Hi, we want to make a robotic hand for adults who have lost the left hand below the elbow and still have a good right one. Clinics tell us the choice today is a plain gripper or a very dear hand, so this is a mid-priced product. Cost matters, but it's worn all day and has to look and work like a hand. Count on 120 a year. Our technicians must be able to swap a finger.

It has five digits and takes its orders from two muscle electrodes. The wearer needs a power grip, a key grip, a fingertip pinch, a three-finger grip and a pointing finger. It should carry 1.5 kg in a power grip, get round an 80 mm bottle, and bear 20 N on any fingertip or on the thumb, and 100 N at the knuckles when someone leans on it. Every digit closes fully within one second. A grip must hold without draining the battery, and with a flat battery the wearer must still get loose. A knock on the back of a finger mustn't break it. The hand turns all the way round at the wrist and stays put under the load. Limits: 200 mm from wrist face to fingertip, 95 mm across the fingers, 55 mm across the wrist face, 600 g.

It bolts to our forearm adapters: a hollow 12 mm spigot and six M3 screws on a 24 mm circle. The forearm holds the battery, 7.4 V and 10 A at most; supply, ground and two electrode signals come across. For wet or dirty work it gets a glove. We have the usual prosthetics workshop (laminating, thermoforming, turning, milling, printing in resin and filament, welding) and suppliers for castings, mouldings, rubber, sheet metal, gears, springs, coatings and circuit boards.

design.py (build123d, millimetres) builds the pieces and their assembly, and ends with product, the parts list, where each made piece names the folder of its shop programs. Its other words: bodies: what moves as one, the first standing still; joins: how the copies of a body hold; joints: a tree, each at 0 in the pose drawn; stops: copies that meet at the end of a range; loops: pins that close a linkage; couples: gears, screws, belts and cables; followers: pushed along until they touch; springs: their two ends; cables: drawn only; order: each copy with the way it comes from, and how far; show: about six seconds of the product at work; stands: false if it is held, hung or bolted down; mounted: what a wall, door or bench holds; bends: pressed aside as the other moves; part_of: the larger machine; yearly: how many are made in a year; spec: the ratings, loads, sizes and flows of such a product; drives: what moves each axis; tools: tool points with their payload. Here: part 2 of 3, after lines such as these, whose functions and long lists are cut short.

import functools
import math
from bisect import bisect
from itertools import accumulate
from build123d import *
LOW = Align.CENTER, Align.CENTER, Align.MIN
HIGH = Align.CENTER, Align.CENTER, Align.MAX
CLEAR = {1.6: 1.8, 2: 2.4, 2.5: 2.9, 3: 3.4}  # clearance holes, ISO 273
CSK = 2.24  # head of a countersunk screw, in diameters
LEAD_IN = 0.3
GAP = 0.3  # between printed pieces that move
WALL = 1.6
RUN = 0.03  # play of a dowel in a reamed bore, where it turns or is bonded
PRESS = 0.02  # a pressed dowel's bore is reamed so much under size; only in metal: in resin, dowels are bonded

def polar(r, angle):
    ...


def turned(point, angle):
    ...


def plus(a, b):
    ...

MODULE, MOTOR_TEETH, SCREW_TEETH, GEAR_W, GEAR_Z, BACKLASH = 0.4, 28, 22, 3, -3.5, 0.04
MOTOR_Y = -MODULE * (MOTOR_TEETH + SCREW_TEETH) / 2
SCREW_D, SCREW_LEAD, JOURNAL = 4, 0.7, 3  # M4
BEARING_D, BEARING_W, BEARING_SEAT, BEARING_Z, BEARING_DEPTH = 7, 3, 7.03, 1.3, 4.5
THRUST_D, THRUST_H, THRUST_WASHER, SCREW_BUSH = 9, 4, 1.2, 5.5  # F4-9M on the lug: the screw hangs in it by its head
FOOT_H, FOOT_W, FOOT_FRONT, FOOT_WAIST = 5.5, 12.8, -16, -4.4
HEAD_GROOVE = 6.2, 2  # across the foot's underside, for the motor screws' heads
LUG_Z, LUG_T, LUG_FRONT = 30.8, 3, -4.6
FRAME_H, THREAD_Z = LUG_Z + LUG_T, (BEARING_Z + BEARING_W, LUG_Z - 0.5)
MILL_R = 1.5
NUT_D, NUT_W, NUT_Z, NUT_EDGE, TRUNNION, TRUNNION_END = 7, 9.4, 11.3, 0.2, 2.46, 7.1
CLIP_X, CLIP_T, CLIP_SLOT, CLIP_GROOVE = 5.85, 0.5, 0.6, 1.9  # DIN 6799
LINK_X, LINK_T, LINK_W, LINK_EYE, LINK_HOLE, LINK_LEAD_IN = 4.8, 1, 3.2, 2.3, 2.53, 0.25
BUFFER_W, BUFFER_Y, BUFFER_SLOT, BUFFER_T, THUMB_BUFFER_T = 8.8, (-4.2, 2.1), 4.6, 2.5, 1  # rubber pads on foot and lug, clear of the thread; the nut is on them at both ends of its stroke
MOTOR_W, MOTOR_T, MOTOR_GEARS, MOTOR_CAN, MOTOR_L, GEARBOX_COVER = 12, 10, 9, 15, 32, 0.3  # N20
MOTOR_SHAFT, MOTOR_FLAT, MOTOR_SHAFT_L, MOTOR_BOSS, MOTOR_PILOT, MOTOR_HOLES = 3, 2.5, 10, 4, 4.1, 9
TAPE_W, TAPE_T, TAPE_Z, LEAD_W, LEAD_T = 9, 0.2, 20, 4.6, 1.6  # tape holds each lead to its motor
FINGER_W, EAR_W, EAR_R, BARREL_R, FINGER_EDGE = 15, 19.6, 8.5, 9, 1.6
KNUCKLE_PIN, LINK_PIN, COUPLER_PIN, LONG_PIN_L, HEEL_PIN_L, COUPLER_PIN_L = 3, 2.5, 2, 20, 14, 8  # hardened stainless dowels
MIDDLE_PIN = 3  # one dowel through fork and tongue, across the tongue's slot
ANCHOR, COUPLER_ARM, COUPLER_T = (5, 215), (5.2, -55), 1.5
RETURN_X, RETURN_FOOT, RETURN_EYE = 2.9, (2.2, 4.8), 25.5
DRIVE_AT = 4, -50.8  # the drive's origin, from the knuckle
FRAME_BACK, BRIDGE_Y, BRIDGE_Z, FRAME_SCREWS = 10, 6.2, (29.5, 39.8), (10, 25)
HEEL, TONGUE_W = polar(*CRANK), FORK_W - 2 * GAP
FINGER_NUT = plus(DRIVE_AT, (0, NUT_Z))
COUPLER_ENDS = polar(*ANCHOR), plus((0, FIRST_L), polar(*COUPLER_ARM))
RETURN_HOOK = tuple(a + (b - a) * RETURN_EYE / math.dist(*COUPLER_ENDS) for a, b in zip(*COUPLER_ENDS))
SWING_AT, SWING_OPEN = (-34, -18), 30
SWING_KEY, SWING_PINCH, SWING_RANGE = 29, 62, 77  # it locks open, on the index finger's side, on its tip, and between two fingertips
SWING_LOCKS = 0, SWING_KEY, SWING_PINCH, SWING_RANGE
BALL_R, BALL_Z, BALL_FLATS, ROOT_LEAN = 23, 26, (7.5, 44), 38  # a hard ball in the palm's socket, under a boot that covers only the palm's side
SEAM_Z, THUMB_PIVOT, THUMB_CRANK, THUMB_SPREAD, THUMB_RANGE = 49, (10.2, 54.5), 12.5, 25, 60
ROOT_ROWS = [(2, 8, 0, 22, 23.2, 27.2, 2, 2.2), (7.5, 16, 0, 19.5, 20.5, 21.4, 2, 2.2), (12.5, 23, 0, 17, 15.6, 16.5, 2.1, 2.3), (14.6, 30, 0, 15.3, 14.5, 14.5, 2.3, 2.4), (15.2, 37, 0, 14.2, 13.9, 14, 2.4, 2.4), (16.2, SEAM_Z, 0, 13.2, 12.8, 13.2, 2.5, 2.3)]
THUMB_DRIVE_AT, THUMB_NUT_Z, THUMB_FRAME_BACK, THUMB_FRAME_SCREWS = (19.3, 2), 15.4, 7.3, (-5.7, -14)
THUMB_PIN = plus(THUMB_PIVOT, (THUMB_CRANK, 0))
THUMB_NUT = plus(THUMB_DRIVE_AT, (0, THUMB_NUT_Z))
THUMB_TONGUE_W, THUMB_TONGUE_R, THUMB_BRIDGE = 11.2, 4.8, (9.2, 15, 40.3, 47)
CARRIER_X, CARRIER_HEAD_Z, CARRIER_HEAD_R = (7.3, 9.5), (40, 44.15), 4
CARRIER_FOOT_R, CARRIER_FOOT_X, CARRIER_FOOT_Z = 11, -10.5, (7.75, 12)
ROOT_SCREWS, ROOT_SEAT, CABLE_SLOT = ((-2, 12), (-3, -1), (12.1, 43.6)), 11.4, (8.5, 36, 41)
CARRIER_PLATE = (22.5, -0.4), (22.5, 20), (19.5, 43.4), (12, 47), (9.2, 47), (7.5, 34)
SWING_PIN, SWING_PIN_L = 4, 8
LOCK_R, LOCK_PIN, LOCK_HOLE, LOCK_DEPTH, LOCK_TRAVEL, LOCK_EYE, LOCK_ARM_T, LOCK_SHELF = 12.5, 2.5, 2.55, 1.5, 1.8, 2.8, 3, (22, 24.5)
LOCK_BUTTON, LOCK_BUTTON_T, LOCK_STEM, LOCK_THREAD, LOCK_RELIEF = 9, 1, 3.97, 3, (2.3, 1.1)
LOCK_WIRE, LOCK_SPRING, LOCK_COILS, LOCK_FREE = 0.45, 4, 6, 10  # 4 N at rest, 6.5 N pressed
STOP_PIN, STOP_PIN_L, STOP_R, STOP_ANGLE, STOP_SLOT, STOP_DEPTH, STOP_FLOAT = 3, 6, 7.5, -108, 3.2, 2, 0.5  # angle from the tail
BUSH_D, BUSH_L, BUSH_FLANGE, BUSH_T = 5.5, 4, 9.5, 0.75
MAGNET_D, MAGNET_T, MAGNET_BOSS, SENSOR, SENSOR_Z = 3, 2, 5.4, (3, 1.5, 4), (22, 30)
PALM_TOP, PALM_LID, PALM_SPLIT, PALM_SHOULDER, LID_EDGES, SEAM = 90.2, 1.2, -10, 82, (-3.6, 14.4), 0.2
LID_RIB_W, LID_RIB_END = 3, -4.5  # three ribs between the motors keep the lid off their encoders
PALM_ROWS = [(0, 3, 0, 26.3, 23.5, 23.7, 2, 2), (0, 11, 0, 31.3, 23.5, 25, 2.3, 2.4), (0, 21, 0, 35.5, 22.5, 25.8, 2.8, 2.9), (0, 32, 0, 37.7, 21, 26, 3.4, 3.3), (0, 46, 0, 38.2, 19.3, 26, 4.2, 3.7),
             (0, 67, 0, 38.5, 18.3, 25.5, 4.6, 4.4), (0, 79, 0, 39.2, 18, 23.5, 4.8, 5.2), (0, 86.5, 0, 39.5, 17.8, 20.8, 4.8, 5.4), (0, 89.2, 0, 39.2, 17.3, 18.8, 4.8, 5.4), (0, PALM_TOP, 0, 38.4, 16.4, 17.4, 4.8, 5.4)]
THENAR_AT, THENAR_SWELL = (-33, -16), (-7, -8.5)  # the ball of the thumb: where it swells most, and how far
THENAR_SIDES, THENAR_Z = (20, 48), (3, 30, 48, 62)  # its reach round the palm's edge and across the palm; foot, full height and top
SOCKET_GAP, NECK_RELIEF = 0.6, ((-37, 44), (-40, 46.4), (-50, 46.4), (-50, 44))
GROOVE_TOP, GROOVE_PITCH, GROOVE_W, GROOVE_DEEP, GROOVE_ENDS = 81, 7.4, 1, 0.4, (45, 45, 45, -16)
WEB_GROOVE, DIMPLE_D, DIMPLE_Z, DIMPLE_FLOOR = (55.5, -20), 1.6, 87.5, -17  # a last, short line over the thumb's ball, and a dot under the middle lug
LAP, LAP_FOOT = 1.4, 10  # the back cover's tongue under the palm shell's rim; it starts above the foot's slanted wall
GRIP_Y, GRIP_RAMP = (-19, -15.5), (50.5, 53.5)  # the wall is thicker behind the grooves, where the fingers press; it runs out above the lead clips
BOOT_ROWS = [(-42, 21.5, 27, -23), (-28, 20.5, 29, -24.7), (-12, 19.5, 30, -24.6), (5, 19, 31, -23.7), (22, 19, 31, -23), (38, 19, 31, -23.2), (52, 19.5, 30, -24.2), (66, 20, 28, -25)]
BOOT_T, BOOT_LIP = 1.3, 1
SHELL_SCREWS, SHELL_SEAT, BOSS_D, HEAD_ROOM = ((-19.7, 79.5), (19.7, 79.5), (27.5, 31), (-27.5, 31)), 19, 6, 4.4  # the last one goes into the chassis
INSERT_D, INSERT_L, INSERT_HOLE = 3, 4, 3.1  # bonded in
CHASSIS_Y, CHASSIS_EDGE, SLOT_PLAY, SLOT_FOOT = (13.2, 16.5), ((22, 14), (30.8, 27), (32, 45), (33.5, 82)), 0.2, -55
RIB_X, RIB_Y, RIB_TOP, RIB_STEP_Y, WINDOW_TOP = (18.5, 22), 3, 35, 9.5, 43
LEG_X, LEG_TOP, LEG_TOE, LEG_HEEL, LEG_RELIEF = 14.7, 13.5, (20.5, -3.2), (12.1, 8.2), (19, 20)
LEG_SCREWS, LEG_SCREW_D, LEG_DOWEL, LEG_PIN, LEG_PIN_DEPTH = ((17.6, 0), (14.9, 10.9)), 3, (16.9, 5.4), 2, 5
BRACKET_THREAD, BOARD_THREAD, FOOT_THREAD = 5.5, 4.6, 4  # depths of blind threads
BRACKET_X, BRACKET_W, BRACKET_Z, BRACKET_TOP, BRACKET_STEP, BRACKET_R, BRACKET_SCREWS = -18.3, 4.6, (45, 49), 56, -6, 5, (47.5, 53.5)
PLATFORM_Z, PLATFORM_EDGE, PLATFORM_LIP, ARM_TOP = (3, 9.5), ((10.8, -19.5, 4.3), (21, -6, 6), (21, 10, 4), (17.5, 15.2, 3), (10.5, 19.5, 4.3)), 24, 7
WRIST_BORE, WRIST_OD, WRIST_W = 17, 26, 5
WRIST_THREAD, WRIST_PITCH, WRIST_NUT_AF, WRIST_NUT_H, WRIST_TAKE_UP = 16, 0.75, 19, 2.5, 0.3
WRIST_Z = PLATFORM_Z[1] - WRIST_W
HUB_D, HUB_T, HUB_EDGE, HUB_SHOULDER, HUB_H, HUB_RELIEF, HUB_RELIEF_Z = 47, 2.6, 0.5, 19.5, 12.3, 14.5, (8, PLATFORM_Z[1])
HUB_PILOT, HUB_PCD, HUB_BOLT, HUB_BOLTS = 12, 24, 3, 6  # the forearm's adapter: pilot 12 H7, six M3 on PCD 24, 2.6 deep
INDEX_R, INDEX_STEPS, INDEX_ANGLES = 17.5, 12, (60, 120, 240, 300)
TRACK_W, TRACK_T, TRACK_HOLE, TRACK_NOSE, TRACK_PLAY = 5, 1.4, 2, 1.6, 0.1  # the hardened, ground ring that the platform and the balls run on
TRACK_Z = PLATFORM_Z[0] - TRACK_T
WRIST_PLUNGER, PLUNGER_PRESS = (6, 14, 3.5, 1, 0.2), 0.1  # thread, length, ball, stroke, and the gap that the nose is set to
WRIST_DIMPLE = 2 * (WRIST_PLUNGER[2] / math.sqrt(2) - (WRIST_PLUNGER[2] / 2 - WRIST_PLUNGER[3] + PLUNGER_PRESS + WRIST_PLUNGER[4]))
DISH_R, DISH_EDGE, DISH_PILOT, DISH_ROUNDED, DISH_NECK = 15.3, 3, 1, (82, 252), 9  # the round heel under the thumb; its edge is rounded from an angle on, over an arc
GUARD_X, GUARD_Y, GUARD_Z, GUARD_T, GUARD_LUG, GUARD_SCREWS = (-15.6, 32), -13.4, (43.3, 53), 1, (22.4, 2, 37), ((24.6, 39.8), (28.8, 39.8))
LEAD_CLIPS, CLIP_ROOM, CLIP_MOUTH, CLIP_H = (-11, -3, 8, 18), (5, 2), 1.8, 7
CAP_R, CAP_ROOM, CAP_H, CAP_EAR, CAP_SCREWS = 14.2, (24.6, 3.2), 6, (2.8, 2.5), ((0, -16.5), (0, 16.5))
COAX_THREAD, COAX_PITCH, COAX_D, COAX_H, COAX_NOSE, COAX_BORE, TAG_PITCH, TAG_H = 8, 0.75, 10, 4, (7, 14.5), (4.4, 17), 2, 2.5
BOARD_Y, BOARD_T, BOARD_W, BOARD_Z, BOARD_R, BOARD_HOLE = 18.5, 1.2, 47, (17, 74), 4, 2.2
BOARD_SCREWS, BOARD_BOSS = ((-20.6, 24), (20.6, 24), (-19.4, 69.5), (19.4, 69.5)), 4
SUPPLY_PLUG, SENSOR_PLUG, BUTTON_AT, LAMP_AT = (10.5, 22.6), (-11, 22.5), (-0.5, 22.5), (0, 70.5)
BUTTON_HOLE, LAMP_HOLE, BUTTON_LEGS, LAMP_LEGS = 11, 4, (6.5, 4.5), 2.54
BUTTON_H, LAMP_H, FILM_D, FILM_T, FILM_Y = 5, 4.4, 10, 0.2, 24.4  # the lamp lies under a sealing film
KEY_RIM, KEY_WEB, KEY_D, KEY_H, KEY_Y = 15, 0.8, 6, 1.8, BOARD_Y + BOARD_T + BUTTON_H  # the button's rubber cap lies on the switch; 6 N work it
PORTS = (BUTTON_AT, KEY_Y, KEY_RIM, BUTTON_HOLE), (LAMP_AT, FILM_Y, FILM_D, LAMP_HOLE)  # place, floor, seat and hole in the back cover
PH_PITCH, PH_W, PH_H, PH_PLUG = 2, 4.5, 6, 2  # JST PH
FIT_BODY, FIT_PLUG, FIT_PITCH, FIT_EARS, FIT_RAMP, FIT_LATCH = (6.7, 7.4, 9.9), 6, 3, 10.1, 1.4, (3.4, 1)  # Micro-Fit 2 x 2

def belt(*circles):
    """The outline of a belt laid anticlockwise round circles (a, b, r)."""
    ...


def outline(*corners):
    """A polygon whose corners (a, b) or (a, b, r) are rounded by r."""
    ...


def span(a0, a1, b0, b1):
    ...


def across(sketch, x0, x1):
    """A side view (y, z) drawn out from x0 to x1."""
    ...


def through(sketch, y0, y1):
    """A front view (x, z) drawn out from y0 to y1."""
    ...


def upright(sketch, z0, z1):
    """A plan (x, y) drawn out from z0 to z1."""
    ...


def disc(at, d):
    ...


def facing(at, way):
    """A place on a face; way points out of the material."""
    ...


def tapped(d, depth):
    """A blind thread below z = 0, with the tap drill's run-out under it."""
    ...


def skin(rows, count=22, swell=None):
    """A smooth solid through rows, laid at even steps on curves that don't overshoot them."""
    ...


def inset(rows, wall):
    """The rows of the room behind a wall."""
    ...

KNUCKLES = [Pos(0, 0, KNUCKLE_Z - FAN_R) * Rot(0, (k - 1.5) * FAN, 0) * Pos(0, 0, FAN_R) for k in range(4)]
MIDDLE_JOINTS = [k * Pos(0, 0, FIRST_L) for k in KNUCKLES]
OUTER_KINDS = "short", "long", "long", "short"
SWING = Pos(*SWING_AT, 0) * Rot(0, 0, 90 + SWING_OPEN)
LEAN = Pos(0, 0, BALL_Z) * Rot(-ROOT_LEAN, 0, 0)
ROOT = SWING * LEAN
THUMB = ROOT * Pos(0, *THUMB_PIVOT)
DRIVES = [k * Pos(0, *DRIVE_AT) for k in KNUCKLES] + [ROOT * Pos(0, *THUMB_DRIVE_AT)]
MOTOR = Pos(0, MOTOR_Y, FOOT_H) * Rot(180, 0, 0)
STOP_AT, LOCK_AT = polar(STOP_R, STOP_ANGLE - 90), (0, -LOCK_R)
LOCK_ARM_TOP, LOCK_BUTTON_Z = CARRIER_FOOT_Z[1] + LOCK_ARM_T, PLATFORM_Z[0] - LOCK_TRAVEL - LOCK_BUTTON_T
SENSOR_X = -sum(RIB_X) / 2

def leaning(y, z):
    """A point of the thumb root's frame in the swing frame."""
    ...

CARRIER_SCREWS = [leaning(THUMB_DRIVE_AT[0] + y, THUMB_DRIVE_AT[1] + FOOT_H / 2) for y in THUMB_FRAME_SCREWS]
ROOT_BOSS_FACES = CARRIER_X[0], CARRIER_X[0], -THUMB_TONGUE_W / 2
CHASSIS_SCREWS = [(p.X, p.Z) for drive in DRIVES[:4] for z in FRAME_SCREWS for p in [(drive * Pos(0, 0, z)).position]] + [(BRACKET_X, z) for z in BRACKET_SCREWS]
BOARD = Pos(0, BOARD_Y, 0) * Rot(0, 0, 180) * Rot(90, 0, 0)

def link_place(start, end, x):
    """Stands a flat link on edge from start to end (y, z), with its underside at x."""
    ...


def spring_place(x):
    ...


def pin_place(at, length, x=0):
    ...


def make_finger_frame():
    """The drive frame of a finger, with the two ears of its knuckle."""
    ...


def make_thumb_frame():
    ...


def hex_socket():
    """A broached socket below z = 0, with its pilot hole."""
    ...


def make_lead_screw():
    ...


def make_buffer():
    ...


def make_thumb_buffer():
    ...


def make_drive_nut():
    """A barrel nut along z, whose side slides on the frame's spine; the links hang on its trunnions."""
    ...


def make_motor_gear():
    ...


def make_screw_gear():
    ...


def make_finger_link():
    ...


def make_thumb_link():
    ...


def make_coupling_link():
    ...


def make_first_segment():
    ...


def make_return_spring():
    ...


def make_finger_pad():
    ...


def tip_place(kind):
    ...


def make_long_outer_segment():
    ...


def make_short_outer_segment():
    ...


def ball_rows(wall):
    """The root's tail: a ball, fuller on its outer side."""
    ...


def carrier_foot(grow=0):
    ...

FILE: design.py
def make_thumb_carrier():
    """Foot and head on the swing axis, a side plate for the drive, the tongue that the tip turns on, and the shelf over the lock's spring."""
    (x0, x1), (y0, y1, z0, z1), head, foot_top = CARRIER_X, THUMB_BRIDGE, CARRIER_HEAD_R, CARRIER_FOOT_Z[1]
    tail, slope = -LOCK_R - LOCK_EYE, CARRIER_PLATE[3]
    plate = outline((-head, foot_top), (7, foot_top), *[(*leaning(*p), 2) for p in CARRIER_PLATE[:3]], *[leaning(*p) for p in CARRIER_PLATE[3:]], (11, CARRIER_HEAD_Z[0], 4), (head, CARRIER_HEAD_Z[0]), (-head, CARRIER_HEAD_Z[0]),
                    (-8, 29, 4), (tail, LOCK_SHELF[1]), (tail, LOCK_SHELF[0]), (-head, 18, 3))
    seat = (THUMB_DRIVE_AT[0] + FOOT_FRONT, CARRIER_PLATE[0][0], THUMB_DRIVE_AT[1], THUMB_DRIVE_AT[1] + FOOT_H)
    with BuildPart() as carrier:
        add(across(span(-20, 7, *CARRIER_FOOT_Z), CARRIER_FOOT_X, x1))
        add(upright(carrier_foot(), 0, foot_top), mode=Mode.INTERSECT)
        add(across(plate, x0, x1))
        add(across(span(tail, LOCK_EYE - LOCK_R, *LOCK_SHELF), -head, x0))
        add(across(span(-head, head, *CARRIER_HEAD_Z), -head, x1))
        add(LEAN * across(span(seat[0], seat[1], seat[2], seat[3]), FOOT_W / 2, x0))  # seat for the drive's foot
        add(LEAN * across(outline((y0, z0), (y1, z0), (y1, z1 - 1.5), slope, (y0, z1)), -THUMB_TONGUE_W / 2, x0))
        add(LEAN * across(span(y0, y1, z0, THUMB_PIVOT[1]), -THUMB_TONGUE_W / 2, THUMB_TONGUE_W / 2))
        add(LEAN * across(disc(THUMB_PIVOT, 2 * THUMB_TONGUE_R), -THUMB_TONGUE_W / 2, THUMB_TONGUE_W / 2))
        add(across(disc(leaning(*THUMB_PIVOT), KNUCKLE_PIN - PRESS), -10, 10), mode=Mode.SUBTRACT)
        for at in ROOT_SCREWS:
            add(across(disc(leaning(*at), CLEAR[2]), -10, 10), mode=Mode.SUBTRACT)
        with Locations(*[facing((x1, *at), (1, 0, 0)) for at in CARRIER_SCREWS]):
            CounterSinkHole(CLEAR[2] / 2, CSK * 2 / 2, 4, 90)
        add(upright(disc((0, 0), SWING_PIN), 0, foot_top), mode=Mode.SUBTRACT)  # the lock button slides in it
        add(upright(disc((0, 0), SWING_PIN - PRESS), *CARRIER_HEAD_Z), mode=Mode.SUBTRACT)
        add(upright(disc(STOP_AT, STOP_PIN - PRESS), 0, foot_top), mode=Mode.SUBTRACT)
        add(upright(disc(LOCK_AT, LOCK_PIN + RUN), 0, LOCK_SHELF[1]), mode=Mode.SUBTRACT)
    return carrier.part


def make_lock_arm():
    with BuildPart() as arm:
        with BuildSketch():
            add(belt((0, 0, LOCK_EYE + 0.5), (*LOCK_AT, LOCK_EYE)))
            Circle(LOCK_THREAD / 2, mode=Mode.SUBTRACT)
            add(disc(LOCK_AT, LOCK_PIN - PRESS), mode=Mode.SUBTRACT)
        extrude(amount=LOCK_ARM_T)
    return arm.part


LOCK_SHOULDER = CARRIER_FOOT_Z[1] - LOCK_BUTTON_Z


def make_lock_button():
    """The thumb's lower pivot: a flat head to press, a stem, and a thread in the lock arm."""
    with BuildPart() as button:
        Cylinder(LOCK_BUTTON / 2, LOCK_BUTTON_T, align=LOW)
        Cylinder(LOCK_THREAD / 2, LOCK_SHOULDER + LOCK_ARM_T, align=LOW)
        chamfer([button.edges().filter_by(GeomType.CIRCLE).sort_by(Axis.Z)[end] for end in (0, -1)], LEAD_IN)
        Cylinder(LOCK_STEM / 2, LOCK_SHOULDER, align=LOW)
        add(make_ring(LOCK_RELIEF[0], LOCK_STEM, LOCK_SHOULDER, LOCK_SHOULDER + LOCK_RELIEF[1]), mode=Mode.SUBTRACT)
        with Locations(facing((0, 0, 0), (0, 0, -1))):
            add(hex_socket(), mode=Mode.SUBTRACT)
    return button.part


def make_lock_spring():
    with BuildPart() as spring:
        Cylinder(LOCK_SPRING / 2, LOCK_SHELF[0] - LOCK_ARM_TOP, align=LOW)
        Hole(LOCK_SPRING / 2 - LOCK_WIRE)
    return spring.part


def make_thumb_bracket():
    """Holds the upper bush of the swing axis."""
    x0, x1, y = BRACKET_X - BRACKET_W / 2, BRACKET_X + BRACKET_W / 2, SWING_AT[1]
    with BuildSketch() as plan:
        add(outline((x1, CHASSIS_Y[0]), (x0, CHASSIS_Y[0]), (x0, y + BRACKET_R, 3), (SWING_AT[0], y + BRACKET_R), (SWING_AT[0], y - BRACKET_R), (x1, y - 1, 4)))
        add(disc(SWING_AT, 2 * BRACKET_R))
    with BuildPart() as bracket:
        add(upright(plan.sketch, *BRACKET_Z))
        add(upright(span(x0, x1, BRACKET_STEP, CHASSIS_Y[0]), BRACKET_Z[1], BRACKET_TOP))
        with Locations(facing((*SWING_AT, BRACKET_Z[0]), (0, 0, -1))):
            CounterSinkHole(BUSH_D / 2, BUSH_D / 2 + LEAD_IN, counter_sink_angle=90)
        with Locations(*[facing((BRACKET_X, CHASSIS_Y[0], z), (0, 1, 0)) for z in BRACKET_SCREWS]):
            add(tapped(2.5, BRACKET_THREAD), mode=Mode.SUBTRACT)
    return bracket.part


# ---------------------------------------------------------------- chassis and wrist
def both_sides(corners):
    return [*corners, *[(-c[0], *c[1:]) for c in corners[::-1]]]


def make_chassis():
    front, back = CHASSIS_Y
    foot, (rib0, rib1) = PLATFORM_Z[1], RIB_X
    leg = lambda x: [(rib0, LEG_RELIEF[1]), (LEG_RELIEF[0], LEG_TOP, MILL_R), (x, LEG_TOP), (x, foot), (rib1, foot)]
    half = [(rib0, WINDOW_TOP, 3), *leg(LEG_HEEL[0]), *[(*p, 3) for p in CHASSIS_EDGE]]
    with BuildPart() as chassis:
        add(through(outline(*both_sides(half)), front, back))
        for side in (-1, 1):
            add(through(outline(*[(side * c[0], *c[1:]) for c in leg(LEG_X) + [(rib1, RIB_TOP), (rib0, RIB_TOP)]]), RIB_Y, front))
            add(upright(span(side * LEG_X, side * LEG_TOE[0], LEG_TOE[1], RIB_Y), foot, LEG_TOP))
            add(upright(span(side * LEG_HEEL[0], side * LEG_X, LEG_HEEL[1], front), foot, LEG_TOP))
            add(through(span(side * rib0, side * rib1, RIB_TOP, BRACKET_Z[0]), RIB_STEP_Y, front))
        half_slot = FOOT_W / 2 + SLOT_PLAY / 2
        slot = outline((-half_slot, SLOT_FOOT, 3), (half_slot, SLOT_FOOT, 3), (half_slot, 0), (-half_slot, 0))
        for knuckle in KNUCKLES:  # the slots set the fingers' fan
            add(knuckle * through(slot, front - 1, DRIVE_AT[0] + FRAME_BACK), mode=Mode.SUBTRACT)
        for z in SENSOR_Z:
            add(through(span(-rib1 - 1, -rib0 + 0.5, z - SENSOR[2] / 2 - 0.1, z + SENSOR[2] / 2 + 0.1), RIB_Y - 1, RIB_Y + SENSOR[1]), mode=Mode.SUBTRACT)
        for at in BOARD_SCREWS:
            add(through(disc(at, BOARD_BOSS), back, BOARD_Y))
        with Locations(*[facing((x, BOARD_Y, z), (0, 1, 0)) for x, z in BOARD_SCREWS[:2]]):
            add(tapped(2, BOARD_THREAD), mode=Mode.SUBTRACT)
        for at, d in [*[(p, 2) for p in (*BOARD_SCREWS[2:], SHELL_SCREWS[3], *GUARD_SCREWS)], *[(p, CLEAR[2]) for p in SHELL_SCREWS[:3]]]:
            add(through(disc(at, d), front, BOARD_Y), mode=Mode.SUBTRACT)
        with Locations(*[facing((x, back, z), (0, 1, 0)) for x, z in CHASSIS_SCREWS]):
            CounterSinkHole(CLEAR[2.5] / 2, CSK * 2.5 / 2, back - front, 90)
        with Locations(*[facing((*p, foot), (0, 0, -1)) for p in both_sides(LEG_SCREWS)]):
            Hole(CLEAR[LEG_SCREW_D] / 2, LEG_TOP - foot)
        with Locations(*[facing((*p, foot), (0, 0, -1)) for p in both_sides([LEG_DOWEL])]):
            Hole((LEG_PIN + RUN) / 2, LEG_PIN_DEPTH)
    return chassis.part


def make_gear_guard():
    """A tray under and in front of the fingers' gears, with a clip for each motor's lead."""
    (x0, x1), (low, high), (lug_x, lug_t, lug_z), (wide, deep) = GUARD_X, GUARD_Z, GUARD_LUG, CLIP_ROOM
    with BuildPart() as guard:
        add(upright(outline((x0, GUARD_Y), (x1, GUARD_Y), (x1, CHASSIS_Y[0]), (lug_x, CHASSIS_Y[0]), (lug_x, RIB_STEP_Y - GAP), (x0, RIB_STEP_Y - GAP)), low, low + GUARD_T))
        add(upright(span(x0, x1, GUARD_Y, GUARD_Y + GUARD_T), low, high))
        add(upright(span(lug_x, x1, CHASSIS_Y[0] - lug_t, CHASSIS_Y[0]), lug_z, low))
        add(across(outline((CHASSIS_Y[0], lug_z), (CHASSIS_Y[0], low), (0, low), (CHASSIS_Y[0] - lug_t, lug_z)), x1 - GUARD_T, x1))  # gusset
        with BuildSketch(Plane.XY.offset(low)):
            with Locations(*[(x, GUARD_Y) for x in LEAD_CLIPS]):
                Rectangle(wide + 2 * GUARD_T, deep + GUARD_T, align=(Align.CENTER, Align.MAX))
                Rectangle(wide, deep, align=(Align.CENTER, Align.MAX), mode=Mode.SUBTRACT)
                Rectangle(CLIP_MOUTH, 2 * deep, align=(Align.CENTER, Align.MAX), mode=Mode.SUBTRACT)
        extrude(amount=CLIP_H)
        for at in GUARD_SCREWS:
            add(through(disc(at, CLEAR[2]), 0, CHASSIS_Y[0]), mode=Mode.SUBTRACT)
    return guard.part


def swing_spot(at, swing):
    """Where a point of the carrier's foot stands over the platform."""
    return plus(SWING_AT, turned(at, 90 + SWING_OPEN + swing))


LOCK_HOLES = [swing_spot(LOCK_AT, swing) for swing in SWING_LOCKS]


def arm_plan(grow=0):
    with BuildSketch() as plan:
        add(disc(SWING_AT, 2 * (DISH_R + grow)))
        add(belt((*SWING_AT, DISH_NECK + grow), (0, 0, DISH_NECK + grow)))
    return plan.sketch


def dish_edge():
    """What the rounding takes off the heel's lower edge; it runs out inside the palm."""
    (start, arc), low, reach = DISH_ROUNDED, PLATFORM_Z[0], DISH_PILOT + DISH_EDGE
    with BuildSketch() as corner:
        add(span(-reach, 0, low - 1, low + DISH_EDGE))
        add(disc((-reach, low + DISH_EDGE), 2 * DISH_EDGE), mode=Mode.SUBTRACT)
    profile = (Plane.XZ * corner.sketch).face()
    with BuildPart() as edge:
        revolve(Rot(0, 0, start) * Pos(DISH_R + DISH_PILOT, 0, 0) * profile, Axis.Z, arc)
        for angle, way in ((start, 1), (start + arc, -1)):
            add(Rot(0, 0, angle) * Pos(DISH_R + DISH_PILOT, 0, 0) * Solid.revolve(profile, 90, Axis((0, 0, 0), (0, 0, way))))
    return Pos(*SWING_AT, 0) * edge.part


def stop_slot():
    with BuildSketch() as slot:
        with BuildLine():
            overrun = math.degrees((STOP_SLOT - STOP_PIN) / 2 / STOP_R)
            path = CenterArc(SWING_AT, STOP_R, SWING_OPEN + STOP_ANGLE + overrun, SWING_RANGE - 2 * overrun)
        SlotArc(path, STOP_SLOT)
    return slot.sketch


def track_plan(grow=0):
    """The detent ring from above; a nose between two of the hub's threads clocks it."""
    with BuildSketch() as plan:
        Circle(INDEX_R + TRACK_W / 2 + grow)
        Circle(INDEX_R - TRACK_W / 2 - grow, mode=Mode.SUBTRACT)
        add(disc(polar(INDEX_R - TRACK_W / 2, 180 / HUB_BOLTS), 2 * (TRACK_NOSE + grow)))
    return plan.sketch


def make_detent_ring():
    with BuildPart() as ring:
        extrude(track_plan(), TRACK_T, dir=(0, 0, 1))
        with Locations((0, 0, TRACK_T)):
            with PolarLocations(INDEX_R, INDEX_STEPS):
                CounterSinkHole(TRACK_HOLE / 2, WRIST_DIMPLE / 2, counter_sink_angle=90)
    return ring.part


def make_wrist_platform():
    low, top = PLATFORM_Z
    with BuildPart() as platform:
        add(upright(outline(*both_sides(PLATFORM_EDGE)), low, top))
        add(upright(arm_plan(), low, ARM_TOP))
        add(dish_edge(), mode=Mode.SUBTRACT)
        with Locations((0, 0, top)):
            CounterSinkHole(WRIST_OD / 2, WRIST_OD / 2 + LEAD_IN, WRIST_W, 90)
            Hole(PLATFORM_LIP / 2)
        with Locations((*SWING_AT, ARM_TOP)):
            CounterSinkHole(BUSH_D / 2, BUSH_D / 2 + LEAD_IN, counter_sink_angle=90)
        add(upright(stop_slot(), ARM_TOP - STOP_DEPTH, ARM_TOP), mode=Mode.SUBTRACT)
        with Locations(*[(*at, ARM_TOP) for at in LOCK_HOLES]):
            Hole(LOCK_HOLE / 2, STOP_DEPTH)
        for at, d in [*[(polar(INDEX_R, a), WRIST_PLUNGER[0]) for a in INDEX_ANGLES], *[(p, 2.5) for p in CAP_SCREWS], *[(p, LEG_SCREW_D) for p in both_sides(LEG_SCREWS)],
                      *[(p, LEG_PIN + RUN) for p in both_sides([LEG_DOWEL])]]:
            add(upright(disc(at, d), low, top), mode=Mode.SUBTRACT)
    return platform.part


def make_wrist_hub():
    """The hand's flat foot, a flange: the wearer's own wrist adapter (lamination ring, quick-disconnect plug or 1/2-20 stud plate) is bolted to it."""
    r, journal, stud, shoulder, (low, high) = HUB_D / 2, WRIST_BORE / 2, WRIST_THREAD / 2, WRIST_Z - WRIST_TAKE_UP, HUB_RELIEF_Z
    with BuildPart() as hub:
        with BuildSketch(Plane.XZ):
            add(outline((HUB_PILOT / 2, LEAD_IN), (HUB_PILOT / 2 + LEAD_IN, 0), (r - HUB_EDGE, 0), (r, HUB_EDGE), (r, HUB_T), (HUB_SHOULDER / 2, HUB_T), (HUB_SHOULDER / 2, shoulder), (journal, shoulder), (journal, low - LEAD_IN),
                        (journal - LEAD_IN, low), (HUB_RELIEF / 2, low), (HUB_RELIEF / 2, high), (stud, high), (stud, HUB_H - HUB_EDGE), (stud - HUB_EDGE, HUB_H), (HUB_PILOT / 2, HUB_H)))
        revolve(axis=Axis.Z)
        add(upright(track_plan(TRACK_PLAY), TRACK_Z, HUB_T), mode=Mode.SUBTRACT)
        with PolarLocations(HUB_PCD / 2, HUB_BOLTS):
            Hole(HUB_BOLT / 2)
    return hub.part


def make_bearing_cap():
    """Clamps the wrist bearing's outer ring and carries the coaxial socket."""
    with BuildPart() as cap:
        Cylinder(CAP_R, CAP_H, align=LOW)
        for at in CAP_SCREWS:
            add(upright(belt((*at, CAP_EAR[0]), (0, 0, CAP_R - 3)), 0, CAP_EAR[1]))
            add(upright(disc(at, CLEAR[2.5]), 0, CAP_H), mode=Mode.SUBTRACT)
        Cylinder(CAP_ROOM[0] / 2, CAP_ROOM[1], align=LOW, mode=Mode.SUBTRACT)
        Hole(COAX_THREAD / 2)
    return cap.part


def board_spot(at):
    """A place (x, z) of the hand on the board, whose parts face the back."""
    return -at[0], at[1]


def make_control_board():
    with BuildPart() as board:
        with BuildSketch():
            with Locations((0, sum(BOARD_Z) / 2)):
                RectangleRounded(BOARD_W, BOARD_Z[1] - BOARD_Z[0], BOARD_R)
            with Locations(*map(board_spot, BOARD_SCREWS)):
                Circle(BOARD_HOLE / 2, mode=Mode.SUBTRACT)
            with Locations(board_spot(BUTTON_AT)):
                with GridLocations(*BUTTON_LEGS, 2, 2):
                    Circle(1 / 2, mode=Mode.SUBTRACT)
            with Locations(board_spot(LAMP_AT)):
                with GridLocations(LAMP_LEGS, 0, 2, 1):
                    Circle(0.9 / 2, mode=Mode.SUBTRACT)
        extrude(amount=BOARD_T)
    return board.part


# ---------------------------------------------------------------- palm shells
def thenar(x, y, z):
    """How far the palm's skin swells toward the thumb."""
    fade = lambda t: (1 + math.cos(math.pi * min(max(t, 0), 1))) / 2
    along, (foot, low, high, top) = x - THENAR_AT[0] - (y - THENAR_AT[1]), THENAR_Z
    share = fade(abs(along) / THENAR_SIDES[along > 0]) * fade((low - z) / (low - foot)) * fade((z - high) / (top - high))
    return Vector(*THENAR_SWELL) * share * (y < 0)


@functools.cache
def palm_skin():
    return skin(PALM_ROWS, 32, thenar)


@functools.cache
def palm_room(wall=WALL):
    rows = inset([(0, 2, *PALM_ROWS[0][2:])] + PALM_ROWS[1:-2], wall)
    return skin(rows + [(0, PALM_TOP - PALM_LID, 0, *(v - wall for v in PALM_ROWS[-2][3:6]), *PALM_ROWS[-2][6:])], 24)


def lap(play):
    """The strip along the seam in which the shells overlap."""
    return across(span(PALM_SPLIT - LAP - play, PALM_SPLIT + SEAM / 2, LAP_FOOT - play, PALM_SHOULDER - 1 + play), -50, 50)


def thumb_room():
    """What the thumb's ball and the platform's arm take out of both shells."""
    with BuildPart() as socket:
        with Locations((*SWING_AT, BALL_Z)):
            Sphere(BALL_R + SOCKET_GAP, rotation=(0, 0, 180 + SWING_OPEN))
        add(upright(span(-70, 0, -50, 20), BALL_FLATS[1] + SOCKET_GAP, 60), mode=Mode.SUBTRACT)
        add(upright(arm_plan(0.4), 0, ARM_TOP + 0.4))
        add(upright(disc(SWING_AT, 2 * (DISH_R + 0.4)), 0, CARRIER_FOOT_Z[0] + 1))
    return socket.part


def shell_line(shift):
    """The seam between the shells, from the side: all in front of it."""
    return outline((-40, 0), (PALM_SPLIT + shift, 0), (PALM_SPLIT + shift, PALM_SHOULDER - shift), (LID_EDGES[0] + PALM_TOP - PALM_SHOULDER, PALM_SHOULDER - shift), (LID_EDGES[0], PALM_TOP), (LID_EDGES[0], 95), (-40, 95))


def lid_ribs(front):
    """Under the lid: one on each upper boss, and one between them."""
    x, z = SHELL_SCREWS[1]
    return [across(span(front, LID_RIB_END, z, PALM_TOP - PALM_LID / 2), at - LID_RIB_W / 2, at + LID_RIB_W / 2) for at in (-x, 0, x)]

def make_palm_shell():
    with BuildPart() as room:
        add(palm_room())
        for at in SHELL_SCREWS[:3]:
            add(through(disc(at, BOSS_D), -30, 30), mode=Mode.SUBTRACT)
        add(lid_ribs(-30), mode=Mode.SUBTRACT)
        add(across(outline(*zip(GRIP_Y, GRIP_RAMP), (GRIP_Y[1], PALM_TOP), (GRIP_Y[0], PALM_TOP)), -50, 50), mode=Mode.SUBTRACT)
    with BuildPart() as grooves:
        for z, end in [*[(GROOVE_TOP - k * GROOVE_PITCH, end) for k, end in enumerate(GROOVE_ENDS)], WEB_GROOVE]:
            add(through(span(-45, end, z - GROOVE_W / 2, z + GROOVE_W / 2), -30, PALM_SPLIT - LAP - 2 * SEAM))
        add(skin(inset(PALM_ROWS[3:-2], GROOVE_DEEP), 20, thenar), mode=Mode.SUBTRACT)
    with BuildPart() as shell:
        add(palm_skin())
        add(grooves.part, mode=Mode.SUBTRACT)
        add(through(disc((0, DIMPLE_Z), DIMPLE_D), -30, DIMPLE_FLOOR), mode=Mode.SUBTRACT)
        add(room.part, mode=Mode.SUBTRACT)
        add(across(shell_line(-SEAM / 2), -50, 50), mode=Mode.INTERSECT)
        add(lap(SEAM) & palm_room((WALL - SEAM) / 2), mode=Mode.SUBTRACT)
        add(thumb_room(), mode=Mode.SUBTRACT)
        add(SWING * Rot(0, 0, SWING_RANGE) * LEAN * skin(ball_rows(-0.3) + inset(ROOT_ROWS[:4], -SOCKET_GAP), 18), mode=Mode.SUBTRACT)  # the thumb, opposed
        add(through(disc((SWING_AT[0], BALL_Z), 2 * BALL_R + 0.6).intersect(span(-70, 0, 0, BALL_FLATS[1] + SOCKET_GAP)), SWING_AT[1], 0), mode=Mode.SUBTRACT)  # lets it slide over the ball
        add(upright(span(-70, SWING_AT[0] + DISH_R + 0.4, SWING_AT[1], 0), 0, ARM_TOP + 0.4), mode=Mode.SUBTRACT)  # over the heel
        add(through(outline(*NECK_RELIEF), -30, 0), mode=Mode.SUBTRACT)  # and past the thumb's neck
        add(upright(belt((*SWING_AT, BRACKET_R + 0.4), (BRACKET_X, SWING_AT[1] + 1, 3.2), (BRACKET_X, 0, 3.2), (SWING_AT[0], 0, BRACKET_R + 0.4)), BALL_FLATS[1], BRACKET_Z[1] + 0.4), mode=Mode.SUBTRACT)
        add(lid_ribs(PALM_SPLIT - 2 * LAP))
        for at in SHELL_SCREWS[:3]:
            add(through(disc(at, BOSS_D - 0.2), PALM_SPLIT - 2 * LAP, CHASSIS_Y[0]))
            add(through(disc(at, INSERT_HOLE), CHASSIS_Y[0] - INSERT_L - 1.5, CHASSIS_Y[0]), mode=Mode.SUBTRACT)
    return shell.part


def make_back_cover():
    with BuildPart() as room:
        add(palm_room())
        for at in SHELL_SCREWS:
            add(through(disc(at, BOSS_D + 0.6), CHASSIS_Y[1], 30), mode=Mode.SUBTRACT)
        for at, floor, seat, _ in PORTS:
            add(through(disc(at, seat + 3), floor - 1.3, 30), mode=Mode.SUBTRACT)
    with BuildPart() as front:
        add(across(outline((-40, 0), (PALM_SPLIT + SEAM / 2, 0), (PALM_SPLIT + SEAM / 2, PALM_SHOULDER - SEAM / 2), (LID_EDGES[1], PALM_SHOULDER - SEAM / 2), (LID_EDGES[1], 95), (-40, 95)), -50, 50))
        add(lap(0) & palm_room((WALL + SEAM) / 2), mode=Mode.SUBTRACT)  # the tongue stays
    with BuildPart() as cover:
        add(palm_skin())
        add(room.part, mode=Mode.SUBTRACT)
        add(front.part, mode=Mode.SUBTRACT)
        add(thumb_room(), mode=Mode.SUBTRACT)
        for at in SHELL_SCREWS:
            add(through(disc(at, CLEAR[2]), CHASSIS_Y[1] - 1, 30), mode=Mode.SUBTRACT)
            add(through(disc(at, HEAD_ROOM), SHELL_SEAT, 30), mode=Mode.SUBTRACT)
        for at, floor, seat, hole in PORTS:
            add(through(disc(at, seat + 2 * SEAM), floor, 30), mode=Mode.SUBTRACT)
            add(through(disc(at, hole), BOARD_Y, 30), mode=Mode.SUBTRACT)
    return cover.part


def make_button_cap():
    """A key that stands out of the back cover, on a free web; only its rim is bonded."""
    with BuildPart() as key:
        Cylinder(KEY_D / 2, KEY_H, align=LOW)
        fillet(key.faces().sort_by(Axis.Z)[-1].edges(), 0.6)
        Cylinder(KEY_RIM / 2, KEY_WEB, align=LOW)
    return key.part


def boot_points(lip, foot, foot_y):
    """A cut through the boot, outward from the ball's centre: the lip, the middle and the foot of its outer face, then of its inner face."""
    on_ball = Vector(lip, SWING_AT[1] - math.sqrt((BALL_R + 0.1) ** 2 - lip**2))
    start, end = on_ball + (on_ball - Vector(0, SWING_AT[1])).normalized() * BOOT_LIP, Vector(foot, foot_y)
    middle = (start + end) / 2 + (end - start).rotate(Axis.Z, 90) * 0.07
    return (start, middle, end), (on_ball, middle + (end - start).normalized().rotate(Axis.Z, 90) * BOOT_T, end + Vector(0, 2))


def boot_place(angle):
    return Pos(SWING_AT[0], 0, BALL_Z) * Rot(0, -angle, 0)


def boot_section(angle, *sizes):
    outer, inner = boot_points(*sizes)
    with BuildLine() as ring:
        ThreePointArc(*outer)
        Line(outer[2], inner[2])
        ThreePointArc(*inner[::-1])
        Line(inner[0], outer[0])
    return boot_place(angle) * ring.wire()


def make_thumb_boot():
    """Blends the palm into the thumb's ball and shuts the gap between them: bonded to the palm, its lip slides on the ball."""
    with BuildPart() as boot:
        add(Solid.make_loft([boot_section(*row) for row in BOOT_ROWS]))
        add(palm_skin(), mode=Mode.SUBTRACT)
    return boot.part


# ---------------------------------------------------------------- bought parts
def make_cap_screw(d, length):
    head, key = {1.6: (3, 1.5), 2: (3.8, 1.5), 2.5: (4.5, 2), 3: (5.5, 2.5)}[d]
    with BuildPart() as screw:
        Cylinder(head / 2, d, align=LOW)
        Cylinder(d / 2, length, align=HIGH)
        with BuildSketch(Plane.XY.offset(d)):
            RegularPolygon(key / 2, 6, major_radius=False)
        extrude(amount=-0.55 * d, mode=Mode.SUBTRACT)
    return screw.part


def make_countersunk_screw(d, length):
    with BuildPart() as screw:
        Cone(d / 2, CSK * d / 2, (CSK - 1) * d / 2, align=HIGH)
        Cylinder(d / 2, length, align=HIGH)
        with BuildSketch():
            RegularPolygon({2: 1.3, 2.5: 1.5}[d] / 2, 6, major_radius=False)
        extrude(amount=-0.44 * d, mode=Mode.SUBTRACT)
    return screw.part


def make_thrust_washer():
    """The thrust bearing's shaft washer, with the caged balls under it."""
    with BuildPart() as washer:
        add(make_ring(SCREW_D, THRUST_D, THRUST_H - THRUST_WASHER, THRUST_H))
        add(make_ring(SCREW_D + 0.6, THRUST_D - 0.4, THRUST_WASHER, THRUST_H - THRUST_WASHER))
    return washer.part


def make_dowel(d, length):
    with BuildPart() as pin:
        Cylinder(d / 2, length, align=LOW)
        chamfer(pin.edges().filter_by(GeomType.CIRCLE), d / 10)
    return pin.part


def make_ring(bore, outside, z0, z1):
    with BuildPart() as ring:
        with Locations((0, 0, z0)):
            Cylinder(outside / 2, z1 - z0, align=LOW)
            Cylinder(bore / 2, z1 - z0, align=LOW, mode=Mode.SUBTRACT)
    return ring.part


def make_outer_ring(inner, outside, width):
    """A ball bearing's outer ring with its shields; inner is the inner ring's outside."""
    with BuildPart() as ring:
        add(make_ring((inner + 2 * outside) / 3, outside, 0, width))
        add(make_ring(inner + 0.1, outside, 0.3, width - 0.3))
    return ring.part


def make_e_clip():
    with BuildPart() as clip:
        with BuildSketch():
            Circle(4.5 / 2)
            Circle(CLIP_GROOVE / 2, mode=Mode.SUBTRACT)
            add(span(0, 3, -0.8, 0.8), mode=Mode.SUBTRACT)
        extrude(amount=CLIP_T)
    return clip.part


def make_gearbox_cover():
    with BuildPart() as cover:
        Box(MOTOR_W + 2 * GEARBOX_COVER, MOTOR_T + 2 * GEARBOX_COVER, MOTOR_GEARS, align=HIGH)
        Box(MOTOR_W - 2 * PRESS, MOTOR_T - 2 * PRESS, MOTOR_GEARS, align=HIGH, mode=Mode.SUBTRACT)
    return cover.part


def make_window_film():
    with BuildPart() as film:
        Cylinder(FILM_D / 2, FILM_T, align=LOW)
    return film.part


def make_wrist_nut():
    with BuildPart() as nut:
        with BuildSketch():
            RegularPolygon(WRIST_NUT_AF / 2, 6, major_radius=False)
        extrude(amount=WRIST_NUT_H)
        Cone(0.48 * WRIST_NUT_AF + 1.73 * WRIST_NUT_H, 0.48 * WRIST_NUT_AF, WRIST_NUT_H, align=LOW, mode=Mode.INTERSECT)  # the corners' bevel
        Hole(WRIST_THREAD / 2)
    return nut.part


def make_swing_bush():
    with BuildPart() as bush:
        add(make_ring(SWING_PIN + 0.04, BUSH_D, BUSH_T - BUSH_L, 0))
        add(make_ring(SWING_PIN + 0.04, BUSH_FLANGE, 0, BUSH_T))
    return bush.part


def make_gear_motor():
    end = -MOTOR_GEARS - MOTOR_CAN
    with BuildPart() as motor:
        Box(MOTOR_W, MOTOR_T, 1.5, align=HIGH)  # front plate
        with Locations((0, 0, 1 - MOTOR_GEARS)):
            Box(MOTOR_W, MOTOR_T, 1, align=HIGH)
        with Locations((MOTOR_W / 2 - 1.1, 1.1 - MOTOR_T / 2, -0.5), (1.1 - MOTOR_W / 2, MOTOR_T / 2 - 1.1, -0.5)):
            Cylinder(1, MOTOR_GEARS - 1, align=HIGH)  # posts between the plates
        with Locations((-1.8, -1.8, 0.8 - MOTOR_GEARS)):
            Cylinder(2.9, 3.2, align=LOW)  # a middle gear
        Cylinder(MOTOR_BOSS / 2, 0.8, align=LOW)
        Cylinder(MOTOR_SHAFT / 2 + 0.03, 4, mode=Mode.SUBTRACT)
        with GridLocations(MOTOR_HOLES, 0, 2, 1):
            Cylinder(1.6 / 2, 4, mode=Mode.SUBTRACT)
        with BuildSketch(Plane.XY.offset(-MOTOR_GEARS)):
            Circle(MOTOR_W / 2)
            Rectangle(MOTOR_W + 1, MOTOR_T, mode=Mode.INTERSECT)
        extrude(amount=-MOTOR_CAN)
        with Locations((0, 0, end)):
            Cylinder(2.5, 1, align=HIGH)  # rear bearing
        with Locations((-4, 0, end), (4, 0, end)):
            Box(0.4, 1.8, 3, align=HIGH)  # terminals
        with Locations((0, 0, end - 2)):
            Box(MOTOR_W, MOTOR_T, 1, align=HIGH)  # encoder board
            Cylinder(0.5, 4, align=HIGH)
        with Locations((0, 0, -MOTOR_L)):
            Cylinder(3.8, 3, align=LOW)  # encoder magnet
    return motor.part


def make_motor_shaft():
    with BuildPart() as shaft:
        with Locations((0, 0, -4.5)):
            Cylinder(MOTOR_SHAFT / 2, MOTOR_SHAFT_L + 4.5, align=LOW)
            Cylinder(3.7, 2.8, align=LOW)  # the gearbox's last wheel
        add(upright(span(-2, 2, MOTOR_FLAT - MOTOR_SHAFT / 2, 2), 1, MOTOR_SHAFT_L), mode=Mode.SUBTRACT)
    return shaft.part


def make_lead_tape():
    """Wound round a motor's can and the lead that lies on its flat."""
    flat, y = math.sqrt(MOTOR_W**2 - MOTOR_T**2) / 2, -MOTOR_T / 2
    with BuildSketch() as bundle:
        Circle(MOTOR_W / 2)
        Rectangle(MOTOR_W + 1, MOTOR_T, mode=Mode.INTERSECT)
        add(outline((-flat, y), (-LEAD_W / 2, y - LEAD_T), (LEAD_W / 2, y - LEAD_T), (flat, y)))
    with BuildPart() as tape:
        with BuildSketch():
            add(bundle.sketch)
            offset(amount=TAPE_T, kind=Kind.INTERSECTION)
            add(bundle.sketch, mode=Mode.SUBTRACT)
        extrude(amount=TAPE_W)
    return tape.part


def make_plunger(d, length, ball, *_):
    with BuildPart() as body:
        Cylinder(d / 2, length, align=HIGH)
        chamfer(body.edges().filter_by(GeomType.CIRCLE), LEAD_IN)
        Cylinder(ball / 2 + 0.03, 0.6 * length, align=HIGH, mode=Mode.SUBTRACT)  # room for ball and spring
        with Locations((0, 0, -length)):
            Box(2 * d, 0.15 * d, 0.2 * d, align=LOW, mode=Mode.SUBTRACT)
    return body.part


def make_plunger_ball(d, stroke):
    with BuildPart() as ball:
        with Locations((0, 0, stroke - PLUNGER_PRESS - d / 2)):
            Sphere(d / 2)
    return ball.part


def make_magnet():
    with BuildPart() as magnet:
        Cylinder(MAGNET_D / 2, MAGNET_T, align=LOW)
    return magnet.part


def make_hall_sensor():
    with BuildPart() as sensor:
        Box(*SENSOR)
    return sensor.part


def make_coaxial_socket():
    with BuildPart() as socket:
        Cylinder(COAX_D / 2, COAX_H, align=LOW)
        Cylinder(COAX_THREAD / 2, CAP_H - CAP_ROOM[1], align=HIGH)
        with Locations((0, 0, COAX_H)):
            with GridLocations(TAG_PITCH, 0, 4, 1):
                Box(0.5, 1.4, TAG_H, align=LOW)  # solder tags
        Cylinder(COAX_NOSE[0] / 2, COAX_NOSE[1], align=HIGH)  # its mouth lies in the wrist's face
        with Locations((0, 0, -COAX_NOSE[1])):
            Cylinder(COAX_BORE[0] / 2, COAX_BORE[1], align=LOW, mode=Mode.SUBTRACT)
    return socket.part


def ph_length(poles):
    return (poles - 1) * PH_PITCH + 3.9


def make_header(length, width, height):
    """A shrouded socket on the board, with a key slot in one wall."""
    with BuildPart() as header:
        Box(length, width, height, align=LOW)
        with Locations((0, 0, 1.5)):
            Box(length - 1, width - 1, height, align=LOW, mode=Mode.SUBTRACT)
        add(upright(span(-1.1, 1.1, 0, width), 1.5, height), mode=Mode.SUBTRACT)
    return header.part


def make_plug(length, width, height, proud):
    with BuildPart() as plug:
        add(upright(span(0.5 - length / 2, length / 2 - 0.5, 0.48 - width / 2, width / 2 - 0.48), 1.5, height))
        add(upright(span(-1, 1, 0, width / 2), 1.5, height))  # key
        add(upright(span(-length / 2, length / 2, -width / 2, width / 2), height, height + proud))
    return plug.part


def make_supply_socket():
    """With the ears of its pegs, and the latch's ramp at -y."""
    wall, top = -FIT_BODY[1] / 2, FIT_BODY[2]
    with BuildPart() as socket:
        add(make_header(*FIT_BODY))
        add(upright(span(-FIT_EARS / 2, FIT_EARS / 2, wall, -wall), 0, 1.5))
        add(across(outline((wall, top), (wall - FIT_RAMP, top - 3), (wall, top - 3)), -FIT_RAMP / 2, FIT_RAMP / 2))
    return socket.part


def make_supply_plug():
    (wide, thick), wall, top = FIT_LATCH, -FIT_BODY[1] / 2, FIT_BODY[2]
    inside = wall - FIT_RAMP - 0.1
    with BuildPart() as plug:
        add(make_plug(*FIT_BODY, FIT_PLUG))
        add(across(span(inside, wall, top + 2, top + 3), -wide / 2, wide / 2))  # the latch rocks on this web
        add(across(outline((inside, top + FIT_PLUG), (inside - thick, top + FIT_PLUG), (inside - thick, top - 4.5), (inside, top - 4.5), (inside + 0.6, top - 3.1), (inside, top - 3.1)), -wide / 2, wide / 2))
    return plug.part


def make_grip_switch():
    with BuildPart() as body:
        Box(6, 6, 3.5, align=LOW)
        with Locations((0, 0, 2.2)):
            Cylinder(3.7 / 2, 2, align=LOW, mode=Mode.SUBTRACT)
        with Locations((0, 0, 1.3)):
            with GridLocations(*BUTTON_LEGS, 2, 2):
                Box(0.6, 0.7, 4.8, align=HIGH)  # legs
    return body.part


def make_grip_button():
    with BuildPart() as button:
        with Locations((0, 0, 2.45)):
            Cylinder(3.5 / 2, BUTTON_H - 2.45, align=LOW)
        chamfer(button.faces().sort_by(Axis.Z)[-1].edges(), 0.15)
    return button.part


def make_lamp():
    with BuildPart() as lamp:
        Cylinder(3 / 2, LAMP_H, align=LOW)
        fillet(lamp.faces().sort_by(Axis.Z)[-1].edges(), 1.4)
        Cylinder(3.8 / 2, 1, align=LOW)
        with GridLocations(LAMP_LEGS, 0, 2, 1):
            Box(0.5, 0.5, 2.6, align=HIGH)
    return lamp.part


# ---------------------------------------------------------------- assembly
SIDES = -1, 1
NUTS = [d * Pos(0, 0, z) for d, z in zip(DRIVES, [NUT_Z] * 4 + [THUMB_NUT_Z])]
PLUNGERS = [facing((*polar(INDEX_R, a), PLATFORM_Z[0] + WRIST_PLUNGER[-1]), (0, 0, -1)) for a in INDEX_ANGLES]
LINK_PLANES = -LINK_X - LINK_T, LINK_X


def on_board(at, turn=0):
    return BOARD * Pos(*board_spot(at), BOARD_T) * Rot(0, 0, turn)


def under_board(at, turn=0):
    return BOARD * Pos(*board_spot(at), 0) * Rot(0, 0, turn) * Rot(180, 0, 0)


if __name__ == "__main__":
    finger_frame, first_segment, finger_pad = make_finger_frame(), make_first_segment(), make_finger_pad()
    long_outer, short_outer = make_long_outer_segment(), make_short_outer_segment()
    lead_screw, drive_nut, motor_gear, screw_gear = make_lead_screw(), make_drive_nut(), make_motor_gear(), make_screw_gear()
    finger_link, thumb_link, coupling_link = make_finger_link(), make_thumb_link(), make_coupling_link()
    gear_motor, motor_shaft, gearbox_cover, e_clip = make_gear_motor(), make_motor_shaft(), make_gearbox_cover(), make_e_clip()
    inner_ring, outer_ring = make_ring(JOURNAL, 4.3, 0, BEARING_W), make_outer_ring(4.3, BEARING_D, BEARING_W)
    thrust_seat, thrust_washer, screw_bush = make_ring(SCREW_D + 0.2, THRUST_D, 0, THRUST_WASHER), make_thrust_washer(), make_ring(SCREW_D + 0.04, SCREW_BUSH, 0, LUG_T)
    knuckle_pin, link_pin, middle_pin = make_dowel(KNUCKLE_PIN, LONG_PIN_L), make_dowel(LINK_PIN, LONG_PIN_L), make_dowel(MIDDLE_PIN, FINGER_W)
    heel_pin, coupler_pin, spring_pin = make_dowel(LINK_PIN, HEEL_PIN_L), make_dowel(COUPLER_PIN, COUPLER_PIN_L), make_dowel(COUPLER_PIN, HEEL_PIN_L)
    return_spring, cap_screw = make_return_spring(), make_cap_screw(2.5, 8)
    motor_screw, frame_screw, shell_screw, base_screw = make_cap_screw(1.6, 5), make_countersunk_screw(2.5, 6), make_cap_screw(2, 10), make_cap_screw(LEG_SCREW_D, 10)
    root_screw, board_screw, carrier_screw, bracket_screw = make_cap_screw(2, 8), make_cap_screw(2, 5), make_countersunk_screw(2, 6), make_countersunk_screw(2.5, 8)
    insert, bush, magnet, hall_sensor = make_ring(2, INSERT_D, -INSERT_L, 0), make_swing_bush(), make_magnet(), make_hall_sensor()
    plunger, ball, tape = make_plunger(*WRIST_PLUNGER), make_plunger_ball(*WRIST_PLUNGER[2:4]), make_lead_tape()
    finger_buffer, thumb_buffer = make_buffer(), make_thumb_buffer()
    motor_socket, motor_plug = make_header(ph_length(6), PH_W, PH_H), make_plug(ph_length(6), PH_W, PH_H, PH_PLUG)
    assembly = Compound(children=[
        Location() * make_wrist_hub(),  # Wrist hub-1
        Pos(0, 0, TRACK_Z) * make_detent_ring(),  # Detent ring-1
        Pos(0, 0, WRIST_Z) * make_ring(WRIST_BORE, 19.9, 0, WRIST_W),  # Wrist bearing inner ring-1
        Pos(0, 0, WRIST_Z) * make_outer_ring(19.9, WRIST_OD, WRIST_W),  # Wrist bearing outer ring-1
        Pos(0, 0, PLATFORM_Z[1]) * make_wrist_nut(),  # Wrist nut-1
        Location() * make_wrist_platform(),  # Wrist platform-1
        Pos(0, 0, PLATFORM_Z[1]) * make_bearing_cap(),  # Bearing cap-1
        Pos(0, 0, PLATFORM_Z[1] + CAP_H) * make_coaxial_socket(),  # Coaxial socket-1
        Location() * make_chassis(),  # Chassis-1
        Location() * make_thumb_bracket(),  # Thumb bracket-1
        Location() * make_palm_shell(),  # Palm shell-1
        Location() * make_back_cover(),  # Back cover-1
        Location() * make_thumb_boot(),  # Thumb boot-1
        facing((BUTTON_AT[0], KEY_Y, BUTTON_AT[1]), (0, 1, 0)) * make_button_cap(),  # Button cap-1
        facing((LAMP_AT[0], FILM_Y, LAMP_AT[1]), (0, 1, 0)) * make_window_film(),  # Window film-1
        Location() * make_gear_guard(),  # Gear guard-1
        *[facing((x, CHASSIS_Y[0] - GUARD_LUG[1], z), (0, -1, 0)) * board_screw for x, z in GUARD_SCREWS],  # Guard screw
        *[Pos(*p, LEG_TOP) * base_screw for p in both_sides(LEG_SCREWS)],  # Base screw
        *[Pos(*p, PLATFORM_Z[1] + CAP_EAR[1]) * cap_screw for p in CAP_SCREWS],  # Cap screw
        *[facing((x, CHASSIS_Y[1], z), (0, 1, 0)) * frame_screw for x, z in CHASSIS_SCREWS[:-2]],  # Frame screw
        *[facing((x, CHASSIS_Y[1], z), (0, 1, 0)) * bracket_screw for x, z in CHASSIS_SCREWS[-2:]],  # Bracket screw
        *[facing((x, SHELL_SEAT, z), (0, 1, 0)) * shell_screw for x, z in SHELL_SCREWS[:3]],  # Shell screw
        facing((SHELL_SCREWS[3][0], SHELL_SEAT, SHELL_SCREWS[3][1]), (0, 1, 0)) * board_screw,  # Cover screw-1
        *[facing((x, CHASSIS_Y[0], z), (0, 1, 0)) * insert for x, z in SHELL_SCREWS[:3]],  # Insert
        *[SWING * facing((x, *leaning(*at)), (1, 0, 0)) * insert for at, x in zip(ROOT_SCREWS, ROOT_BOSS_FACES)],  # Insert
        *[p * plunger for p in PLUNGERS],  # Wrist plunger
        *[p * ball for p in PLUNGERS],  # Wrist plunger ball
        *[facing((*SWING_AT, z), (0, 0, way)) * bush for z, way in ((ARM_TOP, 1), (BRACKET_Z[0], -1))],  # Swing bush
        *[Pos(SENSOR_X, RIB_Y + SENSOR[1] / 2, z) * hall_sensor for z in SENSOR_Z],  # Hall sensor
        *[d * finger_frame for d in DRIVES[:4]],  # Finger frame
        DRIVES[4] * make_thumb_frame(),  # Thumb frame-1
        *[d * MOTOR * gear_motor for d in DRIVES],  # Gear motor
        *[d * MOTOR * motor_shaft for d in DRIVES],  # Motor shaft
        *[d * MOTOR * gearbox_cover for d in DRIVES],  # Gearbox cover
        *[d * Pos(0, MOTOR_Y, TAPE_Z) * tape for d in DRIVES],  # Lead tape
        *[d * facing((side * MOTOR_HOLES / 2, MOTOR_Y, HEAD_GROOVE[1]), (0, 0, -1)) * motor_screw for d in DRIVES for side in SIDES],  # Motor screw
        *[d * Pos(0, MOTOR_Y, GEAR_Z) * Rot(0, 0, -90) * motor_gear for d in DRIVES],  # Motor gear
        *[d * Pos(0, 0, GEAR_Z) * Rot(0, 0, 180 / SCREW_TEETH - 90) * screw_gear for d in DRIVES],  # Screw gear
        *[d * lead_screw for d in DRIVES],  # Lead screw
        *[d * Pos(0, 0, BEARING_Z) * inner_ring for d in DRIVES],  # Screw bearing inner ring
        *[d * Pos(0, 0, BEARING_Z) * outer_ring for d in DRIVES],  # Screw bearing outer ring
        *[d * Pos(0, 0, LUG_Z) * screw_bush for d in DRIVES],  # Screw bush
        *[d * Pos(0, 0, FRAME_H) * thrust_seat for d in DRIVES],  # Thrust bearing seat
        *[d * Pos(0, 0, FRAME_H) * thrust_washer for d in DRIVES],  # Thrust bearing washer
        *[d * Pos(0, 0, z) * finger_buffer for d in DRIVES[:4] for z in (FOOT_H, LUG_Z - BUFFER_T)],  # Buffer
        *[DRIVES[4] * Pos(0, 0, z) * thumb_buffer for z in (FOOT_H, LUG_Z - THUMB_BUFFER_T)],  # Thumb buffer
        *[n * Rot(0, 90, 0) * drive_nut for n in NUTS],  # Drive nut
        *[n * Rot(90, 0, 0) * Rot(0, side * 90, 0) * Pos(0, 0, CLIP_X + 0.05) * Rot(0, 0, 90 - side * 90) * e_clip for n in NUTS for side in SIDES],  # E-clip
        *[k * link_place(FINGER_NUT, HEEL, x) * finger_link for k in KNUCKLES for x in LINK_PLANES],  # Finger link
        *[ROOT * link_place(THUMB_NUT, THUMB_PIN, x) * thumb_link for x in LINK_PLANES],  # Thumb link
        *[k * first_segment for k in KNUCKLES],  # First segment
        *[MIDDLE_JOINTS[k] * long_outer for k in (1, 2)],  # Long outer segment
        *[MIDDLE_JOINTS[k] * short_outer for k in (0, 3)],  # Short outer segment
        *[m * tip_place(kind) * finger_pad for m, kind in zip(MIDDLE_JOINTS, OUTER_KINDS)],  # Finger pad
        *[k * link_place(*COUPLER_ENDS, -COUPLER_T / 2) * coupling_link for k in KNUCKLES],  # Coupling link
        *[k * pin_place((0, 0), LONG_PIN_L) * knuckle_pin for k in [*KNUCKLES, THUMB]],  # Knuckle pin
        *[k * pin_place(COUPLER_ENDS[0], LONG_PIN_L) * link_pin for k in KNUCKLES],  # Link pin
        ROOT * pin_place(THUMB_PIN, LONG_PIN_L) * link_pin,  # Link pin-5
        *[k * pin_place(HEEL, HEEL_PIN_L) * heel_pin for k in KNUCKLES],  # Heel pin
        *[k * pin_place(COUPLER_ENDS[1], COUPLER_PIN_L) * coupler_pin for k in KNUCKLES],  # Short pin
        *[Pos(*p, PLATFORM_Z[1] - COUPLER_PIN_L / 2) * coupler_pin for p in both_sides([LEG_DOWEL])],  # Short pin
        *[k * pin_place(RETURN_HOOK, COUPLER_PIN_L) * coupler_pin for k in KNUCKLES],  # Hook pin
        *[k * pin_place(RETURN_FOOT, HEEL_PIN_L) * spring_pin for k in KNUCKLES],  # Foot pin
        *[k * spring_place(side * RETURN_X) * return_spring for k in KNUCKLES for side in SIDES],  # Return spring
        *[m * pin_place((0, 0), FINGER_W) * middle_pin for m in MIDDLE_JOINTS],  # Middle pin
